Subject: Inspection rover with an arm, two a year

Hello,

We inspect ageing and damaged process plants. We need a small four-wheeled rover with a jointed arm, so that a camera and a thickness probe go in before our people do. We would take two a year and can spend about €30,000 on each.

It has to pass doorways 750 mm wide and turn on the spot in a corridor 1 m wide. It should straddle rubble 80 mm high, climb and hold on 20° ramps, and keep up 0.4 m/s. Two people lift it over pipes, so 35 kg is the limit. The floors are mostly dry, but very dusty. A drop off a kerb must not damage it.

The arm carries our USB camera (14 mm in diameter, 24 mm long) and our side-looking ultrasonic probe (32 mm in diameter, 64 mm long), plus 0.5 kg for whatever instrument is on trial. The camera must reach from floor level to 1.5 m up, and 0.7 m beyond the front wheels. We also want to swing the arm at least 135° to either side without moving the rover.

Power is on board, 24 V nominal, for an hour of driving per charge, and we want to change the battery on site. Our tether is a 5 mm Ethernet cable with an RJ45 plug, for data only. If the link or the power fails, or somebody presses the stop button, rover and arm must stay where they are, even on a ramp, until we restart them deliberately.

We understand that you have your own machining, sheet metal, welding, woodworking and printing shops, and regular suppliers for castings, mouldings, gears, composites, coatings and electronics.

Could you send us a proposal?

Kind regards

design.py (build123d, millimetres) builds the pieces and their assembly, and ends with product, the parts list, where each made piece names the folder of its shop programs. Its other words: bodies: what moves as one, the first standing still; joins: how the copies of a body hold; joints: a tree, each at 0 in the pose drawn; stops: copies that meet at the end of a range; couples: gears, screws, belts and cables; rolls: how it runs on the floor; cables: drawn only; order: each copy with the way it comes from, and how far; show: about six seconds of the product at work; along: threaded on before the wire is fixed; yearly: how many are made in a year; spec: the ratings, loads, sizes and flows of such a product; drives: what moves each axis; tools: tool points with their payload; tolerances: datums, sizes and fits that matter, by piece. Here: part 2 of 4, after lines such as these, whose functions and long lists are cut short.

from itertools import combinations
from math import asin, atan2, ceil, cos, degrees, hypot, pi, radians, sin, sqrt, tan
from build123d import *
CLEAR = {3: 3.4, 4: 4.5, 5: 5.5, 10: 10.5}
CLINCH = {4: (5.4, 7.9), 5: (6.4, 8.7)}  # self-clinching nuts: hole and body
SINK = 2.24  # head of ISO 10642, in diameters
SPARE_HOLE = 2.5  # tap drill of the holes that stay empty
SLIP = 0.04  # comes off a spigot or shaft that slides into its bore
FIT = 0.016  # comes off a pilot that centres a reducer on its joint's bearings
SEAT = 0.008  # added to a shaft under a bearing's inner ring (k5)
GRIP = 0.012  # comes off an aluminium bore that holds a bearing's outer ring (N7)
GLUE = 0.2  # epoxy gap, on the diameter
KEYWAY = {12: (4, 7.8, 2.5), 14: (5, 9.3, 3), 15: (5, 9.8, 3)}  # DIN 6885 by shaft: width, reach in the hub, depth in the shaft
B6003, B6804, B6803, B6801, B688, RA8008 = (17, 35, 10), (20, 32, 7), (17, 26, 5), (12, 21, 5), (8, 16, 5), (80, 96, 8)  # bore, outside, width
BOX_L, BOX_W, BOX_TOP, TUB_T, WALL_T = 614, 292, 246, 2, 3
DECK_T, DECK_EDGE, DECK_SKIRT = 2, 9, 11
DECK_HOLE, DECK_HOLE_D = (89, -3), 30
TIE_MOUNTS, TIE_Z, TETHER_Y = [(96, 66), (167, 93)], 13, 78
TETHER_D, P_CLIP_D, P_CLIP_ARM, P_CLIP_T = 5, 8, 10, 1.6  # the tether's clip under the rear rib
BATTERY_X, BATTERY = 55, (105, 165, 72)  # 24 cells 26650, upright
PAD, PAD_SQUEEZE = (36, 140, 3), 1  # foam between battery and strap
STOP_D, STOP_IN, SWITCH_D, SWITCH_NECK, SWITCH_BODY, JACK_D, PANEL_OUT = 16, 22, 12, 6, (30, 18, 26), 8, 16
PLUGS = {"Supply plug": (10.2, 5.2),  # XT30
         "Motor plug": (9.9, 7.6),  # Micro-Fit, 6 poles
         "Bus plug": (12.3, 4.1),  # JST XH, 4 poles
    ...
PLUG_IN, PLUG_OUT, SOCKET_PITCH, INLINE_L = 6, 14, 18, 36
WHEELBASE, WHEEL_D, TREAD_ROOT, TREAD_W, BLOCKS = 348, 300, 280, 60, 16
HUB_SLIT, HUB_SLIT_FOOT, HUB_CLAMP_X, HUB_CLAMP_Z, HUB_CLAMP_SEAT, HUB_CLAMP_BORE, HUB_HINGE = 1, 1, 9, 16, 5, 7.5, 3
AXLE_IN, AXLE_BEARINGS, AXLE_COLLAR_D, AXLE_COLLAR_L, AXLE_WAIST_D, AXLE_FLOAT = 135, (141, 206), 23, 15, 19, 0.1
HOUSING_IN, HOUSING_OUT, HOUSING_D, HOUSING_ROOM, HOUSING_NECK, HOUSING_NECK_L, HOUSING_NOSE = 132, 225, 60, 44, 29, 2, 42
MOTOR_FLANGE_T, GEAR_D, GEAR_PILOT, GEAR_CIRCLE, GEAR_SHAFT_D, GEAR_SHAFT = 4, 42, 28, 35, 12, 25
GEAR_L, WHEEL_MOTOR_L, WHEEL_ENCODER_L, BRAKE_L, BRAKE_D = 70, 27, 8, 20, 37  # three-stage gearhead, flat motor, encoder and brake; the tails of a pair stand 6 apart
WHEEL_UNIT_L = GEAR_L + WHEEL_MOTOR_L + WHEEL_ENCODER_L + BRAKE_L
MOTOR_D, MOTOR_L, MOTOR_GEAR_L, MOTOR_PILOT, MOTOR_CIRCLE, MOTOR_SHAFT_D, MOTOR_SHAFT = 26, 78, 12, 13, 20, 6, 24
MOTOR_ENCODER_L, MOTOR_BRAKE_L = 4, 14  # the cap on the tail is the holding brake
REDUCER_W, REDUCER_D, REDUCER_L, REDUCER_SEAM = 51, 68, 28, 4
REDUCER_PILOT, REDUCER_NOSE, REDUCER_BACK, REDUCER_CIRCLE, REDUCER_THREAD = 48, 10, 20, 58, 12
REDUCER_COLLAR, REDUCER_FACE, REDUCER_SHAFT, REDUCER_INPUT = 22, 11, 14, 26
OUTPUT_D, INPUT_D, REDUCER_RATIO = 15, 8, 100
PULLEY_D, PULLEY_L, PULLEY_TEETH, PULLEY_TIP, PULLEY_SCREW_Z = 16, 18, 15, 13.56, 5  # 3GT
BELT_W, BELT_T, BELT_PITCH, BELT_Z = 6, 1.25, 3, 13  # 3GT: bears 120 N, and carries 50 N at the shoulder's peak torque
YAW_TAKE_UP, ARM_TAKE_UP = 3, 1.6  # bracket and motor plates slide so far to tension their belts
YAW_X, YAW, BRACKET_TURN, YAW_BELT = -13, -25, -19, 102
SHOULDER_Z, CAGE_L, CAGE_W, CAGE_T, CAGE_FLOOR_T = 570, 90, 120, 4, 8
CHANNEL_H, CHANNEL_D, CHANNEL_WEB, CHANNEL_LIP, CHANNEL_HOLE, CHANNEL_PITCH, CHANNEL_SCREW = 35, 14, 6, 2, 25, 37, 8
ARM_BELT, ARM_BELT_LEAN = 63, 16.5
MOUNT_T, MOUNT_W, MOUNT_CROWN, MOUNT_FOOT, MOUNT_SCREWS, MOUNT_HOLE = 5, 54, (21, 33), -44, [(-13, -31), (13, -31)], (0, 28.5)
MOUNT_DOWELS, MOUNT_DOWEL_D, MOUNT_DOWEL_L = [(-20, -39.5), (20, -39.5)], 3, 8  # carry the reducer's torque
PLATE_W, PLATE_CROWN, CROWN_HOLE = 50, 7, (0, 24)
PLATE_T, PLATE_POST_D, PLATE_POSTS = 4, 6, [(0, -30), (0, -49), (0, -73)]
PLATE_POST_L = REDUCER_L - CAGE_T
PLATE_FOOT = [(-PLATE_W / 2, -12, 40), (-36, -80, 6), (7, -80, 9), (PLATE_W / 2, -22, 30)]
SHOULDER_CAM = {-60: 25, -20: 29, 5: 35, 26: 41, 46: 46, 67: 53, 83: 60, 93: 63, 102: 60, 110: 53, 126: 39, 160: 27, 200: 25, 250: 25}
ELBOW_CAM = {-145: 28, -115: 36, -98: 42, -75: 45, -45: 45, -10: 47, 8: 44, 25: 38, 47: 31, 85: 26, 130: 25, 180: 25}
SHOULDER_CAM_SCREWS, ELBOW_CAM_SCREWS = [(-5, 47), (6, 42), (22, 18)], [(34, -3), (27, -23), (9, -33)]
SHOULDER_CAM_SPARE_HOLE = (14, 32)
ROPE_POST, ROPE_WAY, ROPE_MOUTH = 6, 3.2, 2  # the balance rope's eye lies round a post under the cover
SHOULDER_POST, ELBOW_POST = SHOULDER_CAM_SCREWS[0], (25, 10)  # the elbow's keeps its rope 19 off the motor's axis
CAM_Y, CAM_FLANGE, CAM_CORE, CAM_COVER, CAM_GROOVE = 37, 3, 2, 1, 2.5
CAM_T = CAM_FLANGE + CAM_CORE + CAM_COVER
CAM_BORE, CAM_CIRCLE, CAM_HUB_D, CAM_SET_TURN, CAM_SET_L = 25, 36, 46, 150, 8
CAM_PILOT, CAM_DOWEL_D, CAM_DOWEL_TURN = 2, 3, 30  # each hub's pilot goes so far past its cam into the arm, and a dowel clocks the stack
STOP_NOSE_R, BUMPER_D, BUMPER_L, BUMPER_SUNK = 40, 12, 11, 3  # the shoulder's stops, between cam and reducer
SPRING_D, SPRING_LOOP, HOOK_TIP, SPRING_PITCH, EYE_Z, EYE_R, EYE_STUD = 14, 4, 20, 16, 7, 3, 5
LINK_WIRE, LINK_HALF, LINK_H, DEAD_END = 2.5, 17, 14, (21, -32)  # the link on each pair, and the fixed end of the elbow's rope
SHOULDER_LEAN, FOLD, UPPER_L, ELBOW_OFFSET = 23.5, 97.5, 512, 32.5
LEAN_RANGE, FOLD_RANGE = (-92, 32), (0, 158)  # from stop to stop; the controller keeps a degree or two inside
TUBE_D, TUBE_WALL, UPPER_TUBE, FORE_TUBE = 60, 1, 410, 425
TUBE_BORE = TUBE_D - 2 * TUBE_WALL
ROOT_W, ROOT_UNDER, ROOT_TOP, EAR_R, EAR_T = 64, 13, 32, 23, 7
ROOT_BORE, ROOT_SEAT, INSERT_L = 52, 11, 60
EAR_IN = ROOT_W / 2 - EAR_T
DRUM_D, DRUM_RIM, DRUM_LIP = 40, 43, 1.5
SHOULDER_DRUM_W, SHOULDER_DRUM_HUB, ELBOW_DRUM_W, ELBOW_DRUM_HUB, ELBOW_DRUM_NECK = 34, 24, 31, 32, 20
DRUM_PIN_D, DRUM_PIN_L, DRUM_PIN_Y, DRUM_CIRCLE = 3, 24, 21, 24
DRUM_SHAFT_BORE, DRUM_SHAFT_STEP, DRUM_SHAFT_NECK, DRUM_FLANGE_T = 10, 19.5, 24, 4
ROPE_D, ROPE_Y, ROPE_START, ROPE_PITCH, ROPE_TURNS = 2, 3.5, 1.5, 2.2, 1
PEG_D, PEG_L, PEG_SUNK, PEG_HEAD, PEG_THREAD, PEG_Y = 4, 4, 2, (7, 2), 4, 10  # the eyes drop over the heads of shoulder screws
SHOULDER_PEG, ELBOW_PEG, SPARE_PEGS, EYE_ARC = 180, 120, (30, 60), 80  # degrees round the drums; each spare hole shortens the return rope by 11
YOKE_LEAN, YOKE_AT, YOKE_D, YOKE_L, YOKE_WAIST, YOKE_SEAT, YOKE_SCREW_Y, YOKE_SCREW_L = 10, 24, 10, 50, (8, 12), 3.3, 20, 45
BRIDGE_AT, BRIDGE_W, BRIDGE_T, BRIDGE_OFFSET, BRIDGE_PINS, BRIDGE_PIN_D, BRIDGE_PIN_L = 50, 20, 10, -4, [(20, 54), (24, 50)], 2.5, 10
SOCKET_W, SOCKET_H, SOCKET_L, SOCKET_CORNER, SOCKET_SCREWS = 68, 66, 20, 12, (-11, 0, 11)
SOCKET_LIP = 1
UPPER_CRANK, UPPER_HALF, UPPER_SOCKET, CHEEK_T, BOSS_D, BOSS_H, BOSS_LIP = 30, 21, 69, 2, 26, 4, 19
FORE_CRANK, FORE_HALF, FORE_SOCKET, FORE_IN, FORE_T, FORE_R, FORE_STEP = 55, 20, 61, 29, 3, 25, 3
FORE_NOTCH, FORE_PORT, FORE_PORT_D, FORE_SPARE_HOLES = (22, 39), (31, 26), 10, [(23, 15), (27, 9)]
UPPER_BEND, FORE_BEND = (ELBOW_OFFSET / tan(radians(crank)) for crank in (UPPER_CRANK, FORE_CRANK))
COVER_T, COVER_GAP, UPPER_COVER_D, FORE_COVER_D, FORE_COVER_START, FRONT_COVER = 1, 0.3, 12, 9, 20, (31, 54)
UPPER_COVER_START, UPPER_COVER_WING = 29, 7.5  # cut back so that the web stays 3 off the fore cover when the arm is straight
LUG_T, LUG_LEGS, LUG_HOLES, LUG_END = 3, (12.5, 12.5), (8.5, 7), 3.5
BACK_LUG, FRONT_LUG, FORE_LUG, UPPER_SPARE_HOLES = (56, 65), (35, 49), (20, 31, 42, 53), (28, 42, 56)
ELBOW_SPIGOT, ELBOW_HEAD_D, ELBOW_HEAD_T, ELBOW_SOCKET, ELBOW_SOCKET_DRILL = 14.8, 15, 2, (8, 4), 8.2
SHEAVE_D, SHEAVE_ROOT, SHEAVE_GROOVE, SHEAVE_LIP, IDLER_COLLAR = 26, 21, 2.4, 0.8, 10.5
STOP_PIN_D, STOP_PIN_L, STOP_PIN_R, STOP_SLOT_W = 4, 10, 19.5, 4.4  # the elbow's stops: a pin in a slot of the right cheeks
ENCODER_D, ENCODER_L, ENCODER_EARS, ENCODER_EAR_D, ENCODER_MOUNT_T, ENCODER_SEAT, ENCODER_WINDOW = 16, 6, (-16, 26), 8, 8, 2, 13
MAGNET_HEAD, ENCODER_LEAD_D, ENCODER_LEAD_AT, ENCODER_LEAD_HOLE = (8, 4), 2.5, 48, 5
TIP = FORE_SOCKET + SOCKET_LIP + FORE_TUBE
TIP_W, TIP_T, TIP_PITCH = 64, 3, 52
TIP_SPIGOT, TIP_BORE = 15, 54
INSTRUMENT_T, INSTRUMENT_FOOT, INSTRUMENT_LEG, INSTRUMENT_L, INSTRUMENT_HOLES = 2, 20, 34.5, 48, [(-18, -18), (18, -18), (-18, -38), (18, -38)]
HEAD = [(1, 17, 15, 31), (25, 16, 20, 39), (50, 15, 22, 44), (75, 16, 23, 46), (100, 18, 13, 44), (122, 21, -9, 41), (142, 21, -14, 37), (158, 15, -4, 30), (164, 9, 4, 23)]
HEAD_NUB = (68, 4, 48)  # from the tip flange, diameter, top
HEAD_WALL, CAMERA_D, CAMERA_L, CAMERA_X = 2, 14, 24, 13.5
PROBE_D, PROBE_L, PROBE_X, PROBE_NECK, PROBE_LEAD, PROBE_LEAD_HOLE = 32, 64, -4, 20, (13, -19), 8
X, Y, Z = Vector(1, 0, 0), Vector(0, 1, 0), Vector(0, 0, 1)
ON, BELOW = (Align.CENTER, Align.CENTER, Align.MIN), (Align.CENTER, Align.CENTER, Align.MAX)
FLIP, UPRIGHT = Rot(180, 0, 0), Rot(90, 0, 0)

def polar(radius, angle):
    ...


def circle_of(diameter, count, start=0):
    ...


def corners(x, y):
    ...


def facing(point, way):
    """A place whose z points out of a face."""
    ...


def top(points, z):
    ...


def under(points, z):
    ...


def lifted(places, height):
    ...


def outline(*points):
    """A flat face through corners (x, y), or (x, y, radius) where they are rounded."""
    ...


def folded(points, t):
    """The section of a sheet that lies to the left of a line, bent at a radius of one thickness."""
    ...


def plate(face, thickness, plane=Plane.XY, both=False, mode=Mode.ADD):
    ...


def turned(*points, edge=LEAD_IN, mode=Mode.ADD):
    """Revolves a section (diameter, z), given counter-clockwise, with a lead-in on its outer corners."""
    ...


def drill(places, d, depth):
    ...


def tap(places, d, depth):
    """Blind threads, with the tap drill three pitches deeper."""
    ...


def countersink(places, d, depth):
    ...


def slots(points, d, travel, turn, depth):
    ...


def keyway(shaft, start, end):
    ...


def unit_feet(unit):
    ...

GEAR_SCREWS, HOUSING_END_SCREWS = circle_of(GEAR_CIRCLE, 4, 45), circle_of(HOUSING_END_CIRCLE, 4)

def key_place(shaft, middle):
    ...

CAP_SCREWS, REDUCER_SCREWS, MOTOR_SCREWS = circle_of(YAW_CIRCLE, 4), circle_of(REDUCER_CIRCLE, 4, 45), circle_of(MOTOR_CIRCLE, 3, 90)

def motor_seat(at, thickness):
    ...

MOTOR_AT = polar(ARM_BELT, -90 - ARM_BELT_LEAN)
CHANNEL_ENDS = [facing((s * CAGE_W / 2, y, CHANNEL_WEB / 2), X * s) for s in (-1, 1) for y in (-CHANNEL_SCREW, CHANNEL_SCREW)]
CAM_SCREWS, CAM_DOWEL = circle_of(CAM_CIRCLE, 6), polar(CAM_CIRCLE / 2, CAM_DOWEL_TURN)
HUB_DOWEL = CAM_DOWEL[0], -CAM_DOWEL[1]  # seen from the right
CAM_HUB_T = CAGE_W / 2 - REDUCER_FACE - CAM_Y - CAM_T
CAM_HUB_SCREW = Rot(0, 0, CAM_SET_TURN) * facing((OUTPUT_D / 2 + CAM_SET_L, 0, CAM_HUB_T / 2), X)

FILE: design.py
def make_channel():
    with BuildPart() as channel:
        Box(CAGE_W, CHANNEL_H, CHANNEL_D, align=ON)
        with Locations((0, 0, CHANNEL_WEB)):
            Box(CAGE_W, CHANNEL_H - 2 * CHANNEL_LIP, CHANNEL_D, align=ON, mode=Mode.SUBTRACT)
        drill(top([(k * CHANNEL_PITCH, 0) for k in (-1, 0, 1)], CHANNEL_WEB), CHANNEL_HOLE, CHANNEL_WEB)
        tap(CHANNEL_ENDS, 3, 7.5)
    return channel.part


def make_reducer_mount():
    half, (eaves, crown) = MOUNT_W / 2, MOUNT_CROWN
    with BuildPart() as mount:
        with BuildSketch():
            with BuildLine():
                FilletPolyline((-half, eaves), (-half, MOUNT_FOOT), (half, MOUNT_FOOT), (half, eaves), radius=2)
                ThreePointArc((half, eaves), (0, crown), (-half, eaves))
            make_face()
            with Locations((0, MOUNT_FOOT)):  # clears the top post's screw
                SlotCenterToCenter(2 * (PLATE_POSTS[0][1] - MOUNT_FOOT), 7, rotation=90, mode=Mode.SUBTRACT)
        extrude(amount=MOUNT_T, dir=Z)
        drill(top([(0, 0)], MOUNT_T), REDUCER_PILOT, MOUNT_T)
        drill(top(REDUCER_SCREWS, MOUNT_T), CLEAR[5], MOUNT_T)
        drill(top([*MOUNT_SCREWS, MOUNT_HOLE], MOUNT_T), 3, MOUNT_T)
        drill(top(MOUNT_DOWELS, MOUNT_T), MOUNT_DOWEL_D, MOUNT_T)
        drill(top([DEAD_END], MOUNT_T), 4, MOUNT_T)
    return mount.part


def make_motor_plate():
    with BuildPart() as motor_plate:
        with BuildSketch():
            add(outline((PLATE_W / 2, PLATE_CROWN), (-PLATE_W / 2, PLATE_CROWN), *PLATE_FOOT))
            with Locations((0, PLATE_CROWN)):
                Circle(PLATE_W / 2)
        extrude(amount=PLATE_T)
        drill(top([CROWN_HOLE], PLATE_T), 3, PLATE_T)
        drill(top([(0, 0)], PLATE_T), REDUCER_BACK + ARM_TAKE_UP + 0.4, PLATE_T)
        motor_seat(MOTOR_AT, PLATE_T)
        slots(PLATE_POSTS, CLEAR[3], ARM_TAKE_UP, 90 - ARM_BELT_LEAN, PLATE_T)
    return motor_plate.part


def make_plate_post():
    with BuildPart() as post:
        turned((0, 0), (PLATE_POST_D, 0), (PLATE_POST_D, PLATE_POST_L), (0, PLATE_POST_L), edge=0.3)
        tap([FLIP, Pos(0, 0, PLATE_POST_L)], 3, 7.5)
    return post.part


def hub_blank(flange):
    """A flange, and a pilot that goes through the cam."""
    pilot, end = CAM_BORE - FIT, -CAM_T - CAM_PILOT
    with BuildPart() as blank:
        turned((OUTPUT_D, end), (pilot, end), (pilot, 0), (flange, 0), (flange, CAM_HUB_T), (OUTPUT_D, CAM_HUB_T))
    return blank.part


def hub_holes(dowel):
    keyway(OUTPUT_D, -CAM_T - CAM_PILOT, CAM_HUB_T)
    drill(lifted([CAM_HUB_SCREW], CAM_SET_L), CLEAR[3], CAM_SET_L)
    drill([CAM_HUB_SCREW], 3, CAM_SET_L + 1)
    countersink(top(CAM_SCREWS, CAM_HUB_T), 3, CAM_HUB_T)
    drill(top([dowel], CAM_HUB_T), CAM_DOWEL_D, CAM_HUB_T)


def make_cam_hub():
    with BuildPart() as hub:
        add(hub_blank(CAM_HUB_D))
        hub_holes(HUB_DOWEL)
    return hub.part


def make_shoulder_hub():
    """The two noses of its flange meet the bumper on the left mount."""
    bumper, half = degrees(atan2(DEAD_END[1], -DEAD_END[0])), degrees(asin(BUMPER_D / 2 / hypot(*DEAD_END)))
    with BuildSketch() as flange:
        Circle(CAM_HUB_D / 2)
        for lean, side in zip(LEAN_RANGE, (-1, 1)):
            face = bumper + side * half + lean - SHOULDER_LEAN
            add(outline((0, 0), (*polar(STOP_NOSE_R, face), 1), (*polar(STOP_NOSE_R, face + side * 10), 3), polar(CAM_HUB_D / 2, face + side * 42)))
        fillet([v for v in flange.vertices() if abs(hypot(v.X, v.Y) - CAM_HUB_D / 2) < 0.01 and abs(v.Y) > 0.01], 3.2)
    with BuildPart() as hub:
        add(hub_blank(2 * STOP_NOSE_R + 2))
        plate(flange.sketch, CAM_T + CAM_PILOT, both=True, mode=Mode.INTERSECT)
        hub_holes(CAM_DOWEL)
    return hub.part


def lobe(radii, less=0):
    return Face(Wire([Edge.make_spline([Vector(*polar(r - less, angle)) for angle, r in radii.items()], periodic=True)]))


def make_cam(radii, screws, post):
    """Flange and core; the cover closes the rope's groove and the way round its post."""
    height, post = CAM_FLANGE + CAM_CORE, Vector(*post)
    with BuildPart() as cam:
        plate(lobe(radii), CAM_FLANGE)
        with BuildSketch(Plane.XY.offset(CAM_FLANGE)) as core:
            add(lobe(radii, CAM_GROOVE))
            with PolarLocations(post.length, 1, degrees(atan2(post.Y, post.X))):
                Circle(ROPE_POST / 2 + ROPE_WAY, mode=Mode.SUBTRACT)
                Rectangle(20, ROPE_WAY, align=(Align.MIN, Align.CENTER), mode=Mode.SUBTRACT)
                fillet([v for v in core.vertices() if ROPE_POST + ROPE_WAY < (Vector(v) - post).length < 20], ROPE_MOUTH)
                Circle(ROPE_POST / 2)
        extrude(amount=CAM_CORE)
        drill(top([(0, 0)], height), CAM_BORE, height)
        drill(top(CAM_SCREWS, height), CLEAR[3], height)
        drill(top(screws, height), 3, height)
        drill(top([CAM_DOWEL], height), CAM_DOWEL_D, height)
    return cam.part


def make_cam_cover(radii, screws):
    with BuildPart() as cover:
        plate(lobe(radii), CAM_COVER)
        drill(top([(0, 0)], CAM_COVER), CAM_BORE + 0.4, CAM_COVER)
        drill(top([*CAM_SCREWS, CAM_DOWEL, *screws], CAM_COVER), CLEAR[3], CAM_COVER)
    return cover.part


def make_shoulder_cam():
    return make_cam(SHOULDER_CAM, SHOULDER_CAM_SCREWS, SHOULDER_POST)


def make_elbow_cam():
    return make_cam(ELBOW_CAM, ELBOW_CAM_SCREWS, ELBOW_POST)


def make_shoulder_cam_cover():
    return make_cam_cover(SHOULDER_CAM, [*SHOULDER_CAM_SCREWS, SHOULDER_CAM_SPARE_HOLE])


def make_elbow_cam_cover():
    return make_cam_cover(ELBOW_CAM, ELBOW_CAM_SCREWS)


LEFT_EAR = Rot(0, -SHOULDER_LEAN, 0) * UPRIGHT


def make_arm_root():
    """A fork: the tube stands on its block, along z, and the shoulder axis is y."""
    touch = polar(EAR_R, degrees(atan2(ROOT_UNDER, ROOT_W / 2) + asin(EAR_R / hypot(ROOT_W / 2, ROOT_UNDER))) - 90)
    half = [touch, (ROOT_W / 2, ROOT_UNDER), (ROOT_W / 2, ROOT_TOP)]
    with BuildPart() as root:
        with BuildSketch(Plane.XZ):
            add(outline(*half, *[(-x, z) for x, z in half[::-1]]))
            Circle(EAR_R)
        extrude(amount=ROOT_W / 2, both=True)
        with Locations((0, 0, ROOT_UNDER)):
            Box(2 * ROOT_W, 2 * EAR_IN, ROOT_W, align=BELOW, mode=Mode.SUBTRACT)
        drill([Pos(0, 0, ROOT_TOP)], TUBE_BORE, ROOT_SEAT)
        with BuildSketch(Plane.XY.offset(ROOT_UNDER)):
            Circle(ROOT_BORE / 2)
            Rectangle(ROOT_W, 2 * EAR_IN, mode=Mode.INTERSECT)
        extrude(amount=ROOT_TOP, mode=Mode.SUBTRACT)
        drill([LEFT_EAR * Pos(0, 0, ROOT_W / 2)], B6803[1] - GRIP, ROOT_W)
        drill([LEFT_EAR * place for place in top(CAM_SCREWS, ROOT_W / 2)], 3, EAR_T)
        drill([LEFT_EAR * Pos(*CAM_DOWEL, ROOT_W / 2)], CAM_DOWEL_D, EAR_T + 3)
    return root.part


def make_root_spacer():
    """Centred in the root's bearing seat, it takes the left hub's pilot."""
    height, spigot, pilot, relief = CAM_Y - ROOT_W / 2, EAR_T - B6803[2], B6803[1] - GRIP - FIT, B6803[1] - 3
    floor = height - CAM_PILOT - 0.5
    with BuildPart() as spacer:
        turned((relief, -spigot), (pilot, -spigot), (pilot, 0), (CAM_HUB_D, 0), (CAM_HUB_D, height), (CAM_BORE, height), (CAM_BORE, floor), (relief, floor), edge=0.3)
        drill(top(CAM_SCREWS, height), CLEAR[3], height)
        drill(top([CAM_DOWEL], height), CAM_DOWEL_D, height)
    return spacer.part


def make_root_insert():
    with BuildPart() as insert:
        turned((ROOT_BORE + 1, 0), (TUBE_BORE - GLUE, 0), (TUBE_BORE - GLUE, INSERT_L), (ROOT_BORE + 1, INSERT_L))
    return insert.part


DRUM_PIN = facing((SHOULDER_DRUM_HUB / 2, 0, DRUM_PIN_Y), X)


def make_drum_shaft():
    """The recess in its flange takes the right hub's pilot."""
    step, flange, seat, floor = EAR_IN + B6803[2], CAM_Y - DRUM_FLANGE_T, B6803[0] + SEAT, CAM_Y - CAM_PILOT - 0.5
    with BuildPart() as shaft:
        turned((DRUM_SHAFT_BORE, -step), (seat, -step), (seat, step), (DRUM_SHAFT_STEP, step), (DRUM_SHAFT_STEP, step + 1), (DRUM_SHAFT_NECK, step + 1), (DRUM_SHAFT_NECK, flange),
               (CAM_HUB_D, flange), (CAM_HUB_D, CAM_Y), (CAM_BORE, CAM_Y), (CAM_BORE, floor), (DRUM_SHAFT_BORE, floor))
        drill(top(CAM_SCREWS, CAM_Y), 3, DRUM_FLANGE_T)
        drill(top([HUB_DOWEL], CAM_Y), CAM_DOWEL_D, DRUM_FLANGE_T)
        drill([DRUM_PIN], DRUM_PIN_D, SHOULDER_DRUM_HUB)
    return shaft.part


def peg(turn, z):
    """The seat of a shoulder screw in a drum."""
    return Rot(0, 0, turn) * facing((DRUM_D / 2 - PEG_SUNK, 0, z), X)


SHOULDER_PEGS = [peg(-SHOULDER_PEG, -PEG_Y), *[peg(-SHOULDER_PEG - turn, PEG_Y) for turn in (0, *SPARE_PEGS)]]
ELBOW_PEGS = [peg(ELBOW_PEG, -PEG_Y)]


def drum_blank(bore, width, below, above, pegs):
    """The ropes' bay between two rims."""
    low, high = ([(DRUM_D, width / 2 - DRUM_LIP), (DRUM_RIM, width / 2 - DRUM_LIP), (DRUM_RIM, width / 2), *steps, (bore, steps[-1][1])] for steps in (below, above))
    turned(*[(d, -z) for d, z in low[::-1]], *high)
    drill(lifted(pegs, PEG_SUNK), PEG_D, PEG_SUNK)
    tap(pegs, 3, PEG_THREAD + 1)


def make_shoulder_drum():
    hub = [(SHOULDER_DRUM_HUB, SHOULDER_DRUM_W / 2), (SHOULDER_DRUM_HUB, EAR_IN - 1), (DRUM_SHAFT_STEP, EAR_IN - 1), (DRUM_SHAFT_STEP, EAR_IN - 0.05)]
    with BuildPart() as drum:
        drum_blank(B6803[0] + 0.03, SHOULDER_DRUM_W, hub, hub, SHOULDER_PEGS)
        drill([DRUM_PIN], DRUM_PIN_D, SHOULDER_DRUM_HUB)
    return drum.part


# ---------------------------------------------------------------- elbow and tip
CHEEK_IN = SOCKET_W / 2
BEARING_IN = CHEEK_IN + CHEEK_T + BOSS_H - B6801[2]
DRUM_SCREWS, TIP_SCREWS = circle_of(DRUM_CIRCLE, 4, 45), corners(TIP_PITCH / 2, TIP_PITCH / 2)
STRAIGHT, UPPER_ARM_CRANK = Pos(ELBOW_OFFSET, 0, 0), Rot(0, UPPER_CRANK, 0)
FRONT_CRANK = UPPER_ARM_CRANK * Rot(0, 0, 180)


def lug_place(run, half, inside, along, side):
    """A lug lies in the corner between a cheek's inner face and the cover's slope."""
    return run * Plane(origin=(half - COVER_T * sqrt(2), side * inside, along), x_dir=X, z_dir=-Y * side).location


def lug_holes(run, half, inside, stations, side, leg):
    """On the lug's back: leg 0 toward the cheek, leg 1 toward the cover."""
    hole = (Pos(-LUG_HOLES[0], 0, 0), Rot(0, -45, 0) * Pos(LUG_HOLES[1], 0, 0))[leg] * FLIP
    return [lug_place(run, half, inside, along, side) * hole for along in stations]


def cheek_points(run, half, stations):
    return [(p.position.X, p.position.Z) for p in lug_holes(run, half, 0, stations, 1, 0)]


def socket_points(start):
    return [(ELBOW_OFFSET + x, start + SOCKET_L / 2) for x in SOCKET_SCREWS]


def crank_point(crank, along, out):
    p = (Rot(0, crank, 0) * Pos(out, 0, along)).position
    return p.X, p.Z


def make_tube_socket():
    x, y, c = SOCKET_H / 2, SOCKET_W / 2, SOCKET_CORNER
    half = [(x - c, -y), (x, c - y), (x, y - c), (x - c, y)]
    with BuildPart() as socket:
        plate(outline(*half, *[(-u, -v) for u, v in half]), SOCKET_L)
        drill([Pos(0, 0, SOCKET_L)], TUBE_D + GLUE, SOCKET_L - SOCKET_LIP)
        drill([Pos(0, 0, SOCKET_L)], TUBE_BORE, SOCKET_L)
        drill([facing((u, s * y, SOCKET_L / 2), Y * s) for u in SOCKET_SCREWS for s in (-1, 1)], 3, y / 2)
    return socket.part


STOP_PIN = crank_point(UPPER_CRANK, STOP_PIN_R, 0)
STOP_SLOT = [UPPER_CRANK - 90 - fold + side * degrees((STOP_SLOT_W - STOP_PIN_D) / 2 / STOP_PIN_R) for fold, side in zip(FOLD_RANGE, (-1, 1))]
ENCODER_SCREWS, ENCODER_LEAD = [crank_point(UPPER_CRANK, along, 0) for along in ENCODER_EARS], crank_point(UPPER_CRANK, ENCODER_LEAD_AT, 0)


def eared_boss(height):
    """The right cheek's boss and the encoder's mount share this outline."""
    Cylinder(BOSS_D / 2, height, align=ON)
    for x, y in ENCODER_SCREWS:
        way, flank = degrees(atan2(y, x)), degrees(asin((BOSS_D - ENCODER_EAR_D) / 2 / hypot(x, y)))
        touches = [polar(BOSS_D / 2, way + side * (90 - flank)) for side in (-1, 1)]
        plate(outline(touches[0], (*polar(BOSS_D / 2 / sin(radians(flank)), way), ENCODER_EAR_D / 2), touches[1]), height)


def upper_cheek_blank(lobed):
    foot, mitre, out = UPPER_SOCKET + SOCKET_L, UPPER_HALF * tan(radians(UPPER_CRANK / 2)), CHEEK_T + BOSS_H
    with BuildPart() as cheek:
        with BuildSketch():
            add(outline(crank_point(UPPER_CRANK, 0, UPPER_HALF), (ELBOW_OFFSET + UPPER_HALF, UPPER_BEND - mitre), (ELBOW_OFFSET + UPPER_HALF, foot),
                        (ELBOW_OFFSET - UPPER_HALF, foot), (ELBOW_OFFSET - UPPER_HALF, UPPER_BEND + mitre, 8), crank_point(UPPER_CRANK, 0, -UPPER_HALF)))
            Circle(UPPER_HALF)
        extrude(amount=CHEEK_T)
        drill(top([(ELBOW_OFFSET, UPPER_BEND)], CHEEK_T), CLEAR[4], CHEEK_T)
        if lobed:
            eared_boss(out)
            drill(top([STOP_PIN], out), STOP_PIN_D, out)
            drill(top(ENCODER_SCREWS, out), 3, out)
            drill(top([ENCODER_LEAD], CHEEK_T), ENCODER_LEAD_HOLE, CHEEK_T)
        else:
            Cylinder(BOSS_D / 2, out, align=ON)
        drill([Pos(0, 0, out)], B6801[1] - GRIP, B6801[2])
        drill([Pos(0, 0, out)], BOSS_LIP, out)
        drill(top(socket_points(UPPER_SOCKET) + cheek_points(STRAIGHT, UPPER_HALF, BACK_LUG) + cheek_points(FRONT_CRANK, UPPER_HALF, FRONT_LUG), CHEEK_T), CLEAR[3], CHEEK_T)
        drill(top(cheek_points(UPPER_ARM_CRANK, UPPER_HALF, UPPER_SPARE_HOLES), CHEEK_T), SPARE_HOLE, CHEEK_T)
    return cheek.part


def make_upper_cheek_right():
    return upper_cheek_blank(lobed=True)


def make_encoder_mount():
    """A cap over the shaft's end, with the encoder's seat on top."""
    with BuildPart() as mount:
        eared_boss(ENCODER_MOUNT_T)
        drill([FLIP], BOSS_LIP, ENCODER_MOUNT_T - 2 * ENCODER_SEAT)
        drill([FLIP], ENCODER_WINDOW, ENCODER_MOUNT_T)
        drill([Pos(0, 0, ENCODER_MOUNT_T)], ENCODER_D + GLUE, ENCODER_SEAT)
        drill(top(ENCODER_SCREWS, ENCODER_MOUNT_T), CLEAR[3], ENCODER_MOUNT_T)
    return mount.part


def make_upper_cheek_left():
    other = upper_cheek_blank(lobed=False)
    with BuildPart() as cheek:
        add(other)
        mirror(about=Plane.XY, mode=Mode.REPLACE)
    return cheek.part

def make_fore_cheek_left():
    """Steps out from between the upper cheeks to the socket's width."""
    foot, out, step = FORE_SOCKET + SOCKET_L, CHEEK_IN + CHEEK_T - FORE_IN, FORE_SOCKET - FORE_STEP
    with BuildPart() as cheek:
        with BuildSketch() as shape:
            add(outline(crank_point(FORE_CRANK, 0, FORE_HALF), (ELBOW_OFFSET + FORE_HALF, FORE_BEND - FORE_HALF * tan(radians(FORE_CRANK / 2))), (ELBOW_OFFSET + FORE_HALF, foot),
                        (ELBOW_OFFSET - FORE_HALF, foot), (ELBOW_OFFSET - FORE_HALF, step), (*FORE_NOTCH, 4), crank_point(FORE_CRANK, 0, -FORE_HALF)))
            Circle(FORE_R)
            fillet([v for v in shape.vertices() if abs(hypot(v.X, v.Y) - FORE_R) < 0.01 and v.Y > -FORE_R / 2 and abs(v.Y) > 0.01], 8)
        extrude(amount=out)
        with Locations((0, step, FORE_T)):
            Box(4 * foot, 2 * foot, out, align=(Align.CENTER, Align.MAX, Align.MIN), mode=Mode.SUBTRACT)
        with Locations((0, FORE_SOCKET, 0)):
            Box(4 * foot, foot, out - CHEEK_T, align=(Align.CENTER, Align.MIN, Align.MIN), mode=Mode.SUBTRACT)
        drill(top([(0, 0)], FORE_T), ELBOW_SPIGOT + SLIP, FORE_T)
        drill(top([FORE_PORT], FORE_T), FORE_PORT_D, FORE_T)
        drill(top(socket_points(FORE_SOCKET), out), CLEAR[3], CHEEK_T)
        drill(top(cheek_points(STRAIGHT, FORE_HALF, FORE_LUG[::3]), FORE_T), CLEAR[3], FORE_T)
        drill(top(cheek_points(STRAIGHT, FORE_HALF, FORE_LUG[1:3]) + FORE_SPARE_HOLES, FORE_T), SPARE_HOLE, FORE_T)
        drill(top(BRIDGE_PINS, FORE_T), BRIDGE_PIN_D, FORE_T)
    return cheek.part


def make_fore_cheek_right():
    other = make_fore_cheek_left()
    with BuildPart() as cheek:
        add(other)
        mirror(about=Plane.XY, mode=Mode.REPLACE)
        countersink(under(DRUM_SCREWS, -FORE_T), 3, FORE_T)
        with BuildSketch():
            SlotArc(CenterArc((0, 0), STOP_PIN_R, STOP_SLOT[1], STOP_SLOT[0] - STOP_SLOT[1], mode=Mode.PRIVATE), STOP_SLOT_W)
        extrude(amount=-FORE_T, mode=Mode.SUBTRACT)
    return cheek.part


def trough(half, inside, depth, start, end):
    """A straight length of cover: a web and two 45 degree slopes that come down to the cheeks."""
    section = folded([(half, -inside), (half + depth, depth - inside), (half + depth, inside - depth), (half, inside)], COVER_T)
    plate(section, end - start, Plane.XY.offset(start))


def mitred_trough(half, inside, depth, end, corner, crank):
    """A trough from its free end to the bend of its web, with the slopes cut back to clear the next length."""
    slant, way, reach = tan(radians(crank / 2)), 1 if end > corner else -1, depth * sqrt(2) + 3
    relief = 2 * COVER_T * slant + COVER_GAP
    mitre = [(2 * COVER_T, relief), (reach, (reach + COVER_T) / sqrt(2) * slant + COVER_GAP), (reach, 0), (2 * COVER_T, 0)]
    with BuildPart() as length:
        trough(half, inside, depth, *sorted((end, corner + way * relief)))
        for side in (-1, 1):
            slope = Plane(origin=(half + depth, side * (inside - depth), corner), x_dir=(-1, side, 0), z_dir=(1, side, 0))
            plate(outline(*[(u, v * way * slope.y_dir.Z) for u, v in mitre]), 2 * COVER_T, slope, both=True, mode=Mode.SUBTRACT)
    return length.part


def cranked_cover(crank, half, inside, depth, start, end):
    """Two lengths on one web, which is bent between their mitred slopes."""
    web = half + depth
    lead = web * tan(radians(crank / 2))
    first, second = ELBOW_OFFSET / sin(radians(crank)) + lead, ELBOW_OFFSET / tan(radians(crank)) - lead
    add(Rot(0, crank, 0) * mitred_trough(half, inside, depth, start, first, crank))
    add(STRAIGHT * mitred_trough(half, inside, depth, end, second, crank))
    spine = folded([crank_point(crank, start, web), (ELBOW_OFFSET + web, second), (ELBOW_OFFSET + web, end)], COVER_T)
    plate(spine, inside - depth - 2 * COVER_T * tan(radians(22.5)), Plane.XZ, both=True)


def cover_screws(run, half, inside, stations):
    return [place for side in (-1, 1) for place in lifted(lug_holes(run, half, inside, stations, side, 1), COVER_T)]


BACK_COVER_SCREWS = cover_screws(STRAIGHT, UPPER_HALF, CHEEK_IN, BACK_LUG)
FRONT_COVER_SCREWS = cover_screws(Pos(), UPPER_HALF, CHEEK_IN, FRONT_LUG)
FORE_COVER_SCREWS = cover_screws(STRAIGHT, FORE_HALF, FORE_IN, FORE_LUG)


def make_back_cover():
    reach = UPPER_COVER_D * sqrt(2)
    with BuildPart() as cover:
        cranked_cover(UPPER_CRANK, UPPER_HALF, CHEEK_IN, UPPER_COVER_D, UPPER_COVER_START, UPPER_SOCKET - COVER_GAP)
        for side in (-1, 1):
            slope = Plane(origin=(UPPER_HALF + UPPER_COVER_D, side * (CHEEK_IN - UPPER_COVER_D), UPPER_COVER_START), x_dir=(-1, side, 0), z_dir=(-1, -side, 0))
            plate(outline((2 * COVER_T, 0), (reach, 0), (reach, -UPPER_COVER_WING * slope.y_dir.Z)), COVER_T, Plane(UPPER_ARM_CRANK * slope.location))
        drill(BACK_COVER_SCREWS + cover_screws(UPPER_ARM_CRANK, UPPER_HALF, CHEEK_IN, UPPER_SPARE_HOLES), CLEAR[3], COVER_T)
    return cover.part


def make_front_cover():
    with BuildPart() as cover:
        trough(UPPER_HALF, CHEEK_IN, UPPER_COVER_D, *FRONT_COVER)
        drill(FRONT_COVER_SCREWS, CLEAR[3], COVER_T)
    return cover.part


def make_fore_cover():
    with BuildPart() as cover:
        cranked_cover(FORE_CRANK, FORE_HALF, FORE_IN, FORE_COVER_D, FORE_COVER_START, FORE_SOCKET - COVER_GAP)
        drill(FORE_COVER_SCREWS, CLEAR[3], COVER_T)
    return cover.part


def make_lug(stations):
    middle = (stations[0] + stations[-1]) / 2
    with BuildPart() as lug:
        plate(folded([(-LUG_LEGS[0], 0), (0, 0), polar(LUG_LEGS[1], 45)], LUG_T), stations[-1] - middle + LUG_END, Plane.XZ, both=True)
        drill(under([(-LUG_HOLES[0], s - middle) for s in (stations[0], stations[-1])], 0), 3, LUG_T)
        drill([Rot(0, -45, 0) * place for place in under([(LUG_HOLES[1], s - middle) for s in stations], 0)], 3, LUG_T)
    return lug.part


def make_back_lug():
    return make_lug(BACK_LUG)


def make_front_lug():
    return make_lug(FRONT_LUG)


def make_fore_lug():
    return make_lug(FORE_LUG)


def make_elbow_drum():
    hub, neck = ([(d, ELBOW_DRUM_W / 2), (d, FORE_IN), (ELBOW_SPIGOT, FORE_IN), (ELBOW_SPIGOT, BEARING_IN)] for d in (ELBOW_DRUM_HUB, ELBOW_DRUM_NECK))
    with BuildPart() as drum:
        drum_blank(B6801[0], ELBOW_DRUM_W, hub, neck, ELBOW_PEGS)
        tap(under(DRUM_SCREWS, -FORE_IN), 3, 8.5)
    return drum.part


TENSIONER = Rot(0, YOKE_LEAN, 0) * Pos((DRUM_D + ROPE_D) / 2, 0, 0)  # in the forearm's fork, where the lift rope leaves the drum along z
YOKE_SCREWS = [facing((0, YOKE_SEAT, side * YOKE_SCREW_Y), Y) for side in (-1, 1)]
BRIDGE_THREADS = under([(0, -YOKE_SCREW_Y), (0, YOKE_SCREW_Y)], BRIDGE_AT)
BRIDGE_HOLES = [TENSIONER.inverse() * facing((x, side * FORE_IN, z), Y * side) for side in (-1, 1) for x, z in BRIDGE_PINS]


def make_yoke():
    """The lift rope's eye lies in its waist."""
    waist, width = YOKE_WAIST
    half = [(waist, width / 2), (YOKE_D, width / 2), (YOKE_D, YOKE_L / 2), (0, YOKE_L / 2)]
    with BuildPart() as yoke:
        turned(*[(d, -z) for d, z in half[::-1]], *half)
        drill(lifted(YOKE_SCREWS, YOKE_D / 2), HUB_CLAMP_BORE, YOKE_D / 2)
        drill(YOKE_SCREWS, CLEAR[4], YOKE_D)
    return yoke.part


def make_bridge():
    with BuildPart() as bridge:
        with Locations((BRIDGE_OFFSET, 0, BRIDGE_AT)):
            Box(BRIDGE_W, 2 * FORE_IN, BRIDGE_T, align=ON)
        drill(BRIDGE_THREADS, 4, BRIDGE_T)
        drill(BRIDGE_HOLES, BRIDGE_PIN_D, BRIDGE_PIN_L)
    return bridge.part


def make_elbow_shaft():
    """A key in its head holds it while its screw is tightened."""
    end, d = BEARING_IN + B6801[2], B6801[0] - SLIP / 4
    head, (af, depth) = end + ELBOW_HEAD_T, ELBOW_SOCKET
    with BuildPart() as shaft:
        turned((0, 0.2 - end), (d, 0.2 - end), (d, end), (ELBOW_HEAD_D, end), (ELBOW_HEAD_D, head), (0, head))
        turned((0, head - depth - 1 - 0.3 * ELBOW_SOCKET_DRILL), (ELBOW_SOCKET_DRILL, head - depth - 1), (ELBOW_SOCKET_DRILL, head), (0, head), edge=0, mode=Mode.SUBTRACT)
        hex_socket(af, head, depth)
        tap([Pos(0, 0, 0.2 - end) * FLIP], 5, 11)
    return shaft.part


SHEAVE_IN = ROPE_Y - B688[2] / 2


def make_idler_axle():
    d = B688[0] - SLIP / 4
    half = [(IDLER_COLLAR, SHEAVE_IN), (d, SHEAVE_IN), (d, CHEEK_IN), (0, CHEEK_IN)]
    with BuildPart() as axle:
        turned(*[(u, -z) for u, z in half[::-1]], *half, edge=0.3)
        tap([Pos(0, 0, CHEEK_IN), Pos(0, 0, -CHEEK_IN) * FLIP], 4, 9)
    return axle.part


def make_sheave():
    seat, side, groove = B688[1] - GRIP, B688[2] / 2, SHEAVE_GROOVE / 2
    lip = B688[1] - 2 * SHEAVE_LIP
    with BuildPart() as sheave:
        turned((seat, -side), (SHEAVE_D, -side), (SHEAVE_D, -groove), (SHEAVE_ROOT, -groove), (SHEAVE_ROOT, groove), (SHEAVE_D, groove),
               (SHEAVE_D, side + SHEAVE_LIP), (lip, side + SHEAVE_LIP), (lip, side), (seat, side), edge=0.3)
    return sheave.part


def make_idler_sleeve():
    length = CHEEK_IN - SHEAVE_IN - B688[2]
    with BuildPart() as sleeve:
        turned((B688[0] + 0.1, 0), (IDLER_COLLAR, 0), (IDLER_COLLAR, length), (B688[0] + 0.1, length), edge=0.3)
    return sleeve.part


def make_tip_flange():
    with BuildPart() as flange:
        with BuildSketch():
            RectangleRounded(TIP_W, TIP_W, 2)
        extrude(amount=TIP_T)
        Cylinder((TUBE_BORE - GLUE) / 2, TIP_SPIGOT, align=BELOW)
        drill([Pos(0, 0, TIP_T)], TIP_BORE, TIP_T + TIP_SPIGOT)
        drill(top(TIP_SCREWS, TIP_T), 3, TIP_T)
    return flange.part


def head_body(rows, wall=0):
    """A smooth solid through oval sections along z; x is up."""
    return Solid.make_loft([Wire([Pos((low + high) / 2, 0, z) * Edge.make_spline([Vector(((high - low) / 2 - wall) * x, (half - wall) * y) for x, y in circle_of(2, 12)], periodic=True)])
                            for z, half, low, high in rows])


def make_head():
    nose = HEAD[-1][0]
    with BuildPart() as head:
        with BuildSketch():
            RectangleRounded(TIP_W, TIP_W, 2)
        extrude(amount=TIP_T)
        add(head_body(HEAD))
        with Locations(facing((HEAD_NUB[2], 0, HEAD_NUB[0]), X)):
            Cylinder(HEAD_NUB[1] / 2, 2 * HEAD_WALL, align=BELOW)
        add(head_body([(-1, *HEAD[0][1:]), *HEAD[1:-2], (nose - 10, *HEAD[-2][1:])], HEAD_WALL), mode=Mode.SUBTRACT)
        drill([Pos(CAMERA_X, 0, nose)], CAMERA_D + GLUE, CAMERA_L)
        drill([Pos(PROBE_X, 0, TIP_T)], PROBE_NECK + GLUE, TIP_T)
        drill(top([PROBE_LEAD], TIP_T), PROBE_LEAD_HOLE, TIP_T)
        drill(top(TIP_SCREWS, TIP_T), CLEAR[3] + 0.2, TIP_T)
    return head.part


def make_instrument_bracket():
    """The underside of its foot is z = 0."""
    with BuildPart() as bracket:
        plate(folded([(INSTRUMENT_FOOT, 0), (INSTRUMENT_LEG, 0), (INSTRUMENT_LEG, -INSTRUMENT_L)], INSTRUMENT_T), TIP_W / 2, Plane.YZ, both=True)
        drill(top(TIP_SCREWS[2:], INSTRUMENT_T), CLEAR[3], INSTRUMENT_T)
        drill([facing((x, INSTRUMENT_LEG + INSTRUMENT_T, z), Y) for x, z in INSTRUMENT_HOLES], CLEAR[4], INSTRUMENT_T)
    return bracket.part


# ---------------------------------------------------------------- bought parts
def make_ring(bore, outside, height, start=0):
    with BuildPart() as ring:
        turned((bore, start), (outside, start), (outside, start + height), (bore, start + height), edge=0)
    return ring.part


def make_race(size, outer):
    bore, outside, width = size
    wall = (outside - bore) * 0.32
    return make_ring(bore + wall + 0.2, outside, width) if outer else make_ring(bore, bore + wall, width)


def hex_socket(af, z, depth):
    with Locations((0, 0, z)):
        add(Solid.extrude(outline(*circle_of(af / cos(pi / 6), 6)), (0, 0, -depth)), mode=Mode.SUBTRACT)


def make_cap_screw(d, length):
    head, af = {3: (5.5, 2.5), 4: (7, 3), 5: (8.5, 4)}[d]
    with BuildPart() as screw:
        turned((0, -length), (0.77 * d, -length), (d, 0.12 * d - length), (d, 0), (head, 0), (head, 0.9 * d), (head - 0.2 * d, d), (0, d), edge=0)
        hex_socket(af, d, 0.55 * d)
    return screw.part


def make_button_screw(d, length):
    with BuildPart() as screw:
        turned((0, -length), (0.77 * d, -length), (d, 0.12 * d - length), (d, 0), (1.9 * d, 0), (1.9 * d, 0.08 * d), (1.7 * d, 0.24 * d), (1.3 * d, 0.44 * d), (0.8 * d, 0.55 * d), (0, 0.55 * d), edge=0)
        hex_socket({3: 2, 4: 2.5, 5: 3}[d], 0.55 * d, 0.35 * d)
    return screw.part


def make_sunk_screw(d, length):
    with BuildPart() as screw:
        turned((0, -length), (0.8 * d, -length), (d, 0.1 * d - length), (d, (1 - SINK) * d / 2), (SINK * d, 0), (0, 0), edge=0)
        hex_socket({3: 2, 4: 2.5}[d], 0, 0.4 * d)
    return screw.part


def make_set_screw(d, length):
    with BuildPart() as screw:
        turned((0, -length), (0.77 * d, -length), (d, 0.12 * d - length), (d, 0), (0, 0), edge=0)
        hex_socket(d / 2, 0, d / 2)
    return screw.part


def make_nut(d, af, height):
    with BuildPart() as nut:
        turned((d, 0), (af, 0), (1.2 * af, 0.06 * af), (1.2 * af, height - 0.06 * af), (af, height), (d, height), edge=0)
        plate(outline(*circle_of(af / cos(pi / 6), 6)), height, mode=Mode.INTERSECT)
    return nut.part


def make_lock_nut(d, af, height, collar):
    with BuildPart() as nut:
        add(make_nut(d, af, height))
        turned((d, height), (0.94 * af, height), (0.8 * af, height + collar), (d, height + collar), edge=0)
    return nut.part


def make_clinch_nut(d):
    hole, body = CLINCH[d]
    with BuildPart() as nut:
        turned((d, -0.9), (hole, -0.9), (hole, 0), (body, 0), (body, 2), (d, 2), edge=0)
    return nut.part


def make_rod(d, length, start=0):
    with BuildPart() as rod:
        turned((0, start), (d, start), (d, start + length), (0, start + length), edge=min(0.1 * d, 0.6))
    return rod.part


def spacer_ends(length, stud, depth):
    return [Pos(0, 0, length)] + [FLIP] * (not stud and depth < length)


def make_spacer(d, af, length, stud, depth):
    """A hexagon spacer with a thread above, and a stud or a second thread below."""
    with BuildPart() as spacer:
        plate(outline(*circle_of(af / cos(pi / 6), 6)), length)
        if stud:
            Cylinder(d / 2, stud, align=BELOW)
        drill(spacer_ends(length, stud, depth), d, depth)
    return spacer.part


def make_key(shaft, length):
    with BuildPart() as key:
        with BuildSketch():
            SlotOverall(length, KEYWAY[shaft][0])
        extrude(amount=KEYWAY[shaft][0])
    return key.part


def make_circlip(bore, outside, thickness):
    with BuildPart() as clip:
        turned((bore, 0), (outside, 0), (outside, thickness), (bore, thickness), edge=0)
        with Locations((-outside / 2, 0, 0)):
            Box(outside / 2, outside / 5, 4 * thickness, mode=Mode.SUBTRACT)
    return clip.part


def keyed_shaft(d, start, end):
    Cylinder(d / 2 - 0.005, end, align=ON)
    with Locations(key_place(d, (start + end) / 2).location):
        add(make_key(d, end - start - 2))


def seam(d, z):
    """Four corners of a section, round the joint between two parts of a case."""
    return [(d, z - 0.5), (d - 1, z - 0.5), (d - 1, z + 0.5), (d, z + 0.5)]


def make_wheel_motor():
    with BuildPart() as motor:
        turned((0, -WHEEL_UNIT_L), (BRAKE_D, -WHEEL_UNIT_L), (BRAKE_D, BRAKE_L - WHEEL_UNIT_L), (GEAR_D, BRAKE_L - WHEEL_UNIT_L),
               *seam(GEAR_D, -GEAR_L - WHEEL_MOTOR_L), *seam(GEAR_D, -GEAR_L), (GEAR_D, 0),
               (GEAR_PILOT - SLIP, 0), (GEAR_PILOT - SLIP, 2), (GEAR_SHAFT_D + 0.1, 2), (GEAR_SHAFT_D + 0.1, -15), (0, -15))
        drill(top(GEAR_SCREWS, 0), 4, 9)
    return motor.part


def make_wheel_motor_shaft():
    with BuildPart() as shaft:
        Cylinder(GEAR_SHAFT_D / 2 - 0.005, 14.9, align=BELOW)
        keyed_shaft(GEAR_SHAFT_D, AXLE_IN - HOUSING_IN + MOTOR_FLANGE_T, GEAR_SHAFT)
    return shaft.part


def make_arm_motor():
    """With its encoder."""
    tail, bore = MOTOR_BRAKE_L - MOTOR_L, MOTOR_SHAFT_D + 0.1
    with BuildPart() as motor:
        turned((0, tail), (MOTOR_D, tail), *seam(MOTOR_D, tail + MOTOR_ENCODER_L), (MOTOR_D, -MOTOR_GEAR_L), (bore, -MOTOR_GEAR_L), (bore, -MOTOR_GEAR_L - 5), (0, -MOTOR_GEAR_L - 5))
    return motor.part


def make_arm_gearhead():
    with BuildPart() as head:
        turned((MOTOR_SHAFT_D + 0.1, -MOTOR_GEAR_L), (MOTOR_D, -MOTOR_GEAR_L), (MOTOR_D, 0), (MOTOR_PILOT, 0), (MOTOR_PILOT, 2), (MOTOR_SHAFT_D + 0.1, 2))
        drill(top(MOTOR_SCREWS, 0), 3, 6)
    return head.part


def make_flatted_shaft(d, start, end):
    with BuildPart() as shaft:
        turned((0, start), (d - 0.01, start), (d - 0.01, end), (0, end))
        with Locations((d - 0.5, 0, end)):
            Box(d, d, 40, mode=Mode.SUBTRACT)
    return shaft.part


def reducer_section(inset):
    with BuildSketch() as section:
        Rectangle(REDUCER_W - 2 * inset, REDUCER_W - 2 * inset)
        Circle(REDUCER_D / 2 - inset, mode=Mode.INTERSECT)
    return section.sketch


def make_reducer():
    """The output's face is up, and its bearings are in the nose. The input leaves below, through a cover with a screw in each corner."""
    cover, section, core = REDUCER_SEAM - REDUCER_L, reducer_section(0), reducer_section(0.4)
    with BuildPart() as case:
        plate(section, REDUCER_L, Plane.XY.offset(-REDUCER_L))
        with BuildSketch(Plane.XY.offset(-REDUCER_SEAM), Plane.XY.offset(cover)):
            add(section)
            add(core, mode=Mode.SUBTRACT)
        extrude(amount=0.2, both=True, mode=Mode.SUBTRACT)
        drill(under(circle_of(REDUCER_CIRCLE + 4, 4, 45), -REDUCER_L), 10, REDUCER_SEAM - 0.5)
        with Locations(*top(REDUCER_SCREWS, cover)):
            Cylinder(2.25, 3, align=BELOW)
        turned((0, 0), (REDUCER_PILOT - FIT, 0), (REDUCER_PILOT - FIT, REDUCER_NOSE), (0, REDUCER_NOSE))
        Cylinder(REDUCER_BACK / 2, REDUCER_L + PLATE_T, align=BELOW)
        drill([Pos(0, 0, REDUCER_NOSE)], REDUCER_COLLAR + 0.1, 2 * REDUCER_NOSE)
        drill([Pos()], INPUT_D + 0.1, REDUCER_L + PLATE_T)
        drill(top(REDUCER_SCREWS, 0), 5, REDUCER_THREAD)
    return case.part


def make_reducer_output():
    with BuildPart() as output:
        with Locations((0, 0, REDUCER_FACE)):
            Cylinder(REDUCER_COLLAR / 2, REDUCER_FACE + REDUCER_NOSE - 0.1, align=BELOW)
        keyed_shaft(OUTPUT_D, REDUCER_FACE, REDUCER_FACE + REDUCER_SHAFT)
    return output.part


PULLEY_SCREW = facing((PULLEY_D / 2, 0, PULLEY_SCREW_Z), X)


def make_pulley(bore):
    low, high = BELT_Z - BELT_W / 2 - 0.5, BELT_Z + BELT_W / 2 + 0.5
    with BuildPart() as pulley:
        turned((bore, 0), (PULLEY_D, 0), (PULLEY_D, low), (PULLEY_TIP, low), (PULLEY_TIP, high), (PULLEY_D, high), (PULLEY_D, PULLEY_L), (bore, PULLEY_L))
        with BuildSketch(Plane.XY.offset(low)), PolarLocations(PULLEY_TIP / 2 - 0.25, PULLEY_TEETH):
            Circle(0.9)
        extrude(amount=high - low, mode=Mode.SUBTRACT)
        drill([PULLEY_SCREW], 3, PULLEY_D / 2)
    return pulley.part


def make_belt(centres):
    """Its teeth are drawn along the free runs."""
    with BuildPart() as belt:
        with BuildSketch(), Locations((centres / 2, 0)):
            SlotCenterToCenter(centres, PULLEY_TIP + 2 * BELT_T)
            SlotCenterToCenter(centres, PULLEY_TIP, mode=Mode.SUBTRACT)
            with GridLocations(BELT_PITCH, PULLEY_TIP, int(centres / BELT_PITCH) - 4, 2):
                Rectangle(1.6, 2.2)
        extrude(amount=BELT_W / 2, both=True)
    return belt.part


def make_peg():
    head, height = PEG_HEAD
    with BuildPart() as screw:
        turned((0, -PEG_THREAD), (3, -PEG_THREAD), (3, 0), (PEG_D - SLIP / 2, 0), (PEG_D - SLIP / 2, PEG_L), (head, PEG_L), (head, PEG_L + height), (0, PEG_L + height), edge=0.3)
        hex_socket(2, PEG_L + height, 1.5)
    return screw.part


def make_bumper():
    sunk = BUMPER_L - BUMPER_SUNK
    with BuildPart() as bumper:
        turned((4.1, 0), (BUMPER_D, 0), (BUMPER_D, BUMPER_L), (8, BUMPER_L), (8, sunk), (4.1, sunk), edge=0)
    return bumper.part


def make_magnet_screw():
    af, height = MAGNET_HEAD
    with BuildPart() as screw:
        plate(outline(*circle_of(af / cos(pi / 6), 6)), height)
        turned((0, -10), (4, -10), (5, -9.5), (5, 0), (0, 0), edge=0)
    return screw.part


def make_spring(size):
    """One wire: the coils as fitted, and a hook at each end."""
    wire, _, fitted, coils = size
    start = 2 * SPRING_LOOP
    y, z = polar(SPRING_LOOP, HOOK_TIP)
    with BuildLine() as line:
        body = Helix((fitted - 2 * start) / coils, fitted - 2 * start, (SPRING_D - wire) / 2, center=(0, 0, start))
        hook = ThreePointArc((0, y, SPRING_LOOP + z), (0, 0, 0), (0, -SPRING_LOOP, SPRING_LOOP))
        neck = Spline(hook @ 1, body @ 0, tangents=(hook % 1, body % 0))
        add([Pos(0, 0, fitted) * FLIP * edge for edge in (hook, neck)])
    path = line.wire()
    with BuildPart() as spring:
        with BuildSketch(Plane(origin=path @ 0, z_dir=path % 0)):
            Circle(wire / 2)
        sweep(path=path)
    return spring.part


def make_spring_anchor():
    with BuildPart() as anchor:
        turned((0, -EYE_STUD), (4, -EYE_STUD), (4, 0), (7, 0), (7, 2), (3, 2), (3, EYE_Z - EYE_R + 0.2), (0, EYE_Z - EYE_R + 0.2), edge=0)
        with Locations((0, 0, EYE_Z)):
            Torus(EYE_R, 1, rotation=(90, 0, 0))
    return anchor.part


LINK = outline((-LINK_HALF, 0, 2.5), (LINK_HALF, 0, 2.5), (0, LINK_H, 4)).outer_wire()


def make_link():
    """Both springs hook over its foot; the rope runs under its apex."""
    with BuildPart() as link:
        with BuildSketch(Plane(origin=LINK @ 0, z_dir=LINK % 0)):
            Circle(LINK_WIRE / 2)
        sweep(path=LINK)
    return link.part


def make_plug(name, less=0):
    """A cut corner keys those that have no key inside."""
    x, y = ((size - less) / 2 for size in (PLUGS[name] * 2)[:2])
    usb = PLUGS[name] == PLUGS["USB plug"]
    with BuildPart() as plug:
        with BuildSketch(Plane.XY.offset(-PLUG_IN)):
            if len(PLUGS[name]) == 1:
                Circle(x)
            elif usb or name == "Network plug":
                Rectangle(2 * x, 2 * y)
            else:
                add(outline((-x, -y), (x, -y), (x, y - 1.2), (x - 1.2, y), (-x, y)))
        extrude(amount=PLUG_IN + PLUG_OUT)
        if usb:
            with BuildSketch(Plane.XY.offset(1)):
                RectangleRounded(2 * x + 4, 2 * y + 3.5, 2)
            extrude(amount=PLUG_OUT - 1)
    return plug.part


def make_unit(unit, sockets):
    """A cased electronic unit with keyed sockets, and two threads in its base if it is screwed down."""
    hollows = [place * make_plug(name, SLIP) for name, place in sockets]
    with BuildPart() as case:
        Box(*unit[:3], align=ON)
        fillet(case.edges().filter_by(Axis.Z), min(2, unit[1] / 9))
        if unit[3:]:
            drill(unit_feet(unit), 3, 7)
        add(hollows, mode=Mode.SUBTRACT)
    return case.part


def make_battery():
    with BuildPart() as battery:
        Box(*BATTERY, align=ON)
        fillet(battery.edges(), 4)
    return battery.part


def make_pad():
    with BuildPart() as pad:
        Box(*PAD, align=ON)
    return pad.part


def make_stop_button():
    with BuildPart() as button:
        turned((0, -STOP_IN), (STOP_D - 1, -STOP_IN), (STOP_D - 1, -14), (STOP_D, -14), (STOP_D, 0), (22, 0), (22, 6), (30, 8), (30, PANEL_OUT - 3), (20, PANEL_OUT), (0, PANEL_OUT), edge=0)
    return button.part


def make_main_switch():
    with BuildPart() as switch:
        turned((0, -DECK_T), (SWITCH_D, -DECK_T), (SWITCH_D, SWITCH_NECK), (4, SWITCH_NECK), (6, PANEL_OUT), (0, PANEL_OUT), edge=0)
        with Locations((0, 0, -DECK_T)):
            Box(*SWITCH_BODY, align=BELOW)
    return switch.part


def make_jack():
    with BuildPart() as jack:
        turned((0, -13), (6.5, -13), (6.5, -8), (JACK_D, -8), (JACK_D, 0), (10, 0), (10, 2), (5.6, 2), (5.6, -6), (0, -6), edge=0)
    return jack.part


def make_grommet(hole, bore, sheet, lip):
    rim = hole + 2.5 * lip
    with BuildPart() as grommet:
        turned((bore, -lip), (rim, -lip), (rim, 0), (hole, 0), (hole, sheet), (rim, sheet), (rim, sheet + lip), (bore, sheet + lip))
    return grommet.part


def make_deck_bush():
    """Its flange lies under the deck"""
    bore, seat = DECK_HOLE_D - 3, DECK_HOLE_D - GLUE
    with BuildPart() as bush:
        turned((bore, -DECK_T), (seat, -DECK_T), (seat, 0), (DECK_HOLE_D + 8, 0), (DECK_HOLE_D + 8, 2), (bore, 2))
    return bush.part


def make_edge_guard():
    """Sits on the rear wall's edge, under the tether"""
    with BuildPart() as guard:
        with Locations((0, 0, 1)):
            Box(TUB_T + 2, 24, 5, align=BELOW)
        Box(TUB_T, 24, 5, align=BELOW, mode=Mode.SUBTRACT)
    return guard.part


def make_p_clip():
    with BuildPart() as clip:
        with Locations((0, P_CLIP_ARM / 2, 0)):
            Box(10, 1.5 * P_CLIP_ARM, P_CLIP_T, align=(Align.CENTER, Align.MAX, Align.MIN))
        with Locations((0, -P_CLIP_ARM, P_CLIP_D / 2)):
            Cylinder(P_CLIP_D / 2, 10, rotation=(0, 90, 0))
            Cylinder(TETHER_D / 2, 10, rotation=(0, 90, 0), mode=Mode.SUBTRACT)
        drill(top([(0, 0)], P_CLIP_T), CLEAR[4], P_CLIP_T)
    return clip.part


def make_tie_mount():
    """An adhesive base with its cable tie."""
    with BuildPart() as mount:
        with BuildSketch():
            Rectangle(32, 32)
        extrude(amount=4, taper=35)
        with BuildSketch(Plane.YZ), Locations((0, TIE_Z)):
            Circle(10)
            Circle(8.8, mode=Mode.SUBTRACT)
        extrude(amount=2, both=True)
        with Locations((0, 0, TIE_Z + 11)):
            Box(5, 5, 4)
    return mount.part


def make_ferrite():
    """Two half shells with a seam and two latches; the lead passes through twice."""
    with BuildPart() as ferrite:
        turned((8.5, -17), (15, -17), (19, -13), (19, 13), (15, 17), (8.5, 17), edge=0)
        with Locations((8.8, 0, 0), (-8.8, 0, 0)):
            Box(2, 0.6, 34, mode=Mode.SUBTRACT)
        with Locations(*[Rot(0, 0, 25) * Pos(9.5, 0, z) for z in (-7, 7)]):
            Box(1.6, 5, 6, mode=Mode.SUBTRACT)
    return ferrite.part


def make_inline_connector(width, height, length, bore):
    with BuildPart() as connector:
        Box(height, width, length)
        chamfer(connector.edges().filter_by(Axis.Z), 1)
        drill([Pos(0, 0, length / 2)], bore, length)
    return connector.part


def make_tag():
    with BuildPart() as tag:
        Cylinder(4.7, 16)
        Box(20, 0.6, 16, align=(Align.MIN, Align.CENTER, Align.CENTER))
        Cylinder(4.2, 16, mode=Mode.SUBTRACT)
    return tag.part


def make_probe():
    with BuildPart() as probe:
        turned((0, -12), (PROBE_NECK, -12), (PROBE_NECK, 0), (PROBE_D, 0), (PROBE_D, PROBE_L), (0, PROBE_L), edge=0)
        fillet(probe.edges().sort_by(Axis.Z)[-1], 10)
    return probe.part


# ---------------------------------------------------------------- the links' frames
TURRET = Pos(YAW_X, 0, 0) * Rot(0, 0, YAW)
SHOULDER = TURRET * Pos(0, 0, SHOULDER_Z)
UPPER = SHOULDER * Rot(0, SHOULDER_LEAN, 0)
ELBOW = UPPER * Pos(-ELBOW_OFFSET, 0, UPPER_L)
UPPER_FORK, FORE_FORK = ELBOW * FLIP, ELBOW * Rot(0, -FOLD, 0)
NOSE = FORE_FORK * STRAIGHT * Pos(0, 0, TIP + TIP_T)
WORLD = Pos()
AXLES = [Pos(x, 0, WHEEL_D / 2) * Rot(-90 * side, 0, 0) for side in (-1, 1) for x in (-WHEELBASE / 2, WHEELBASE / 2)]
WHEELS = ["left front wheel", "left rear wheel", "right front wheel", "right rear wheel"]
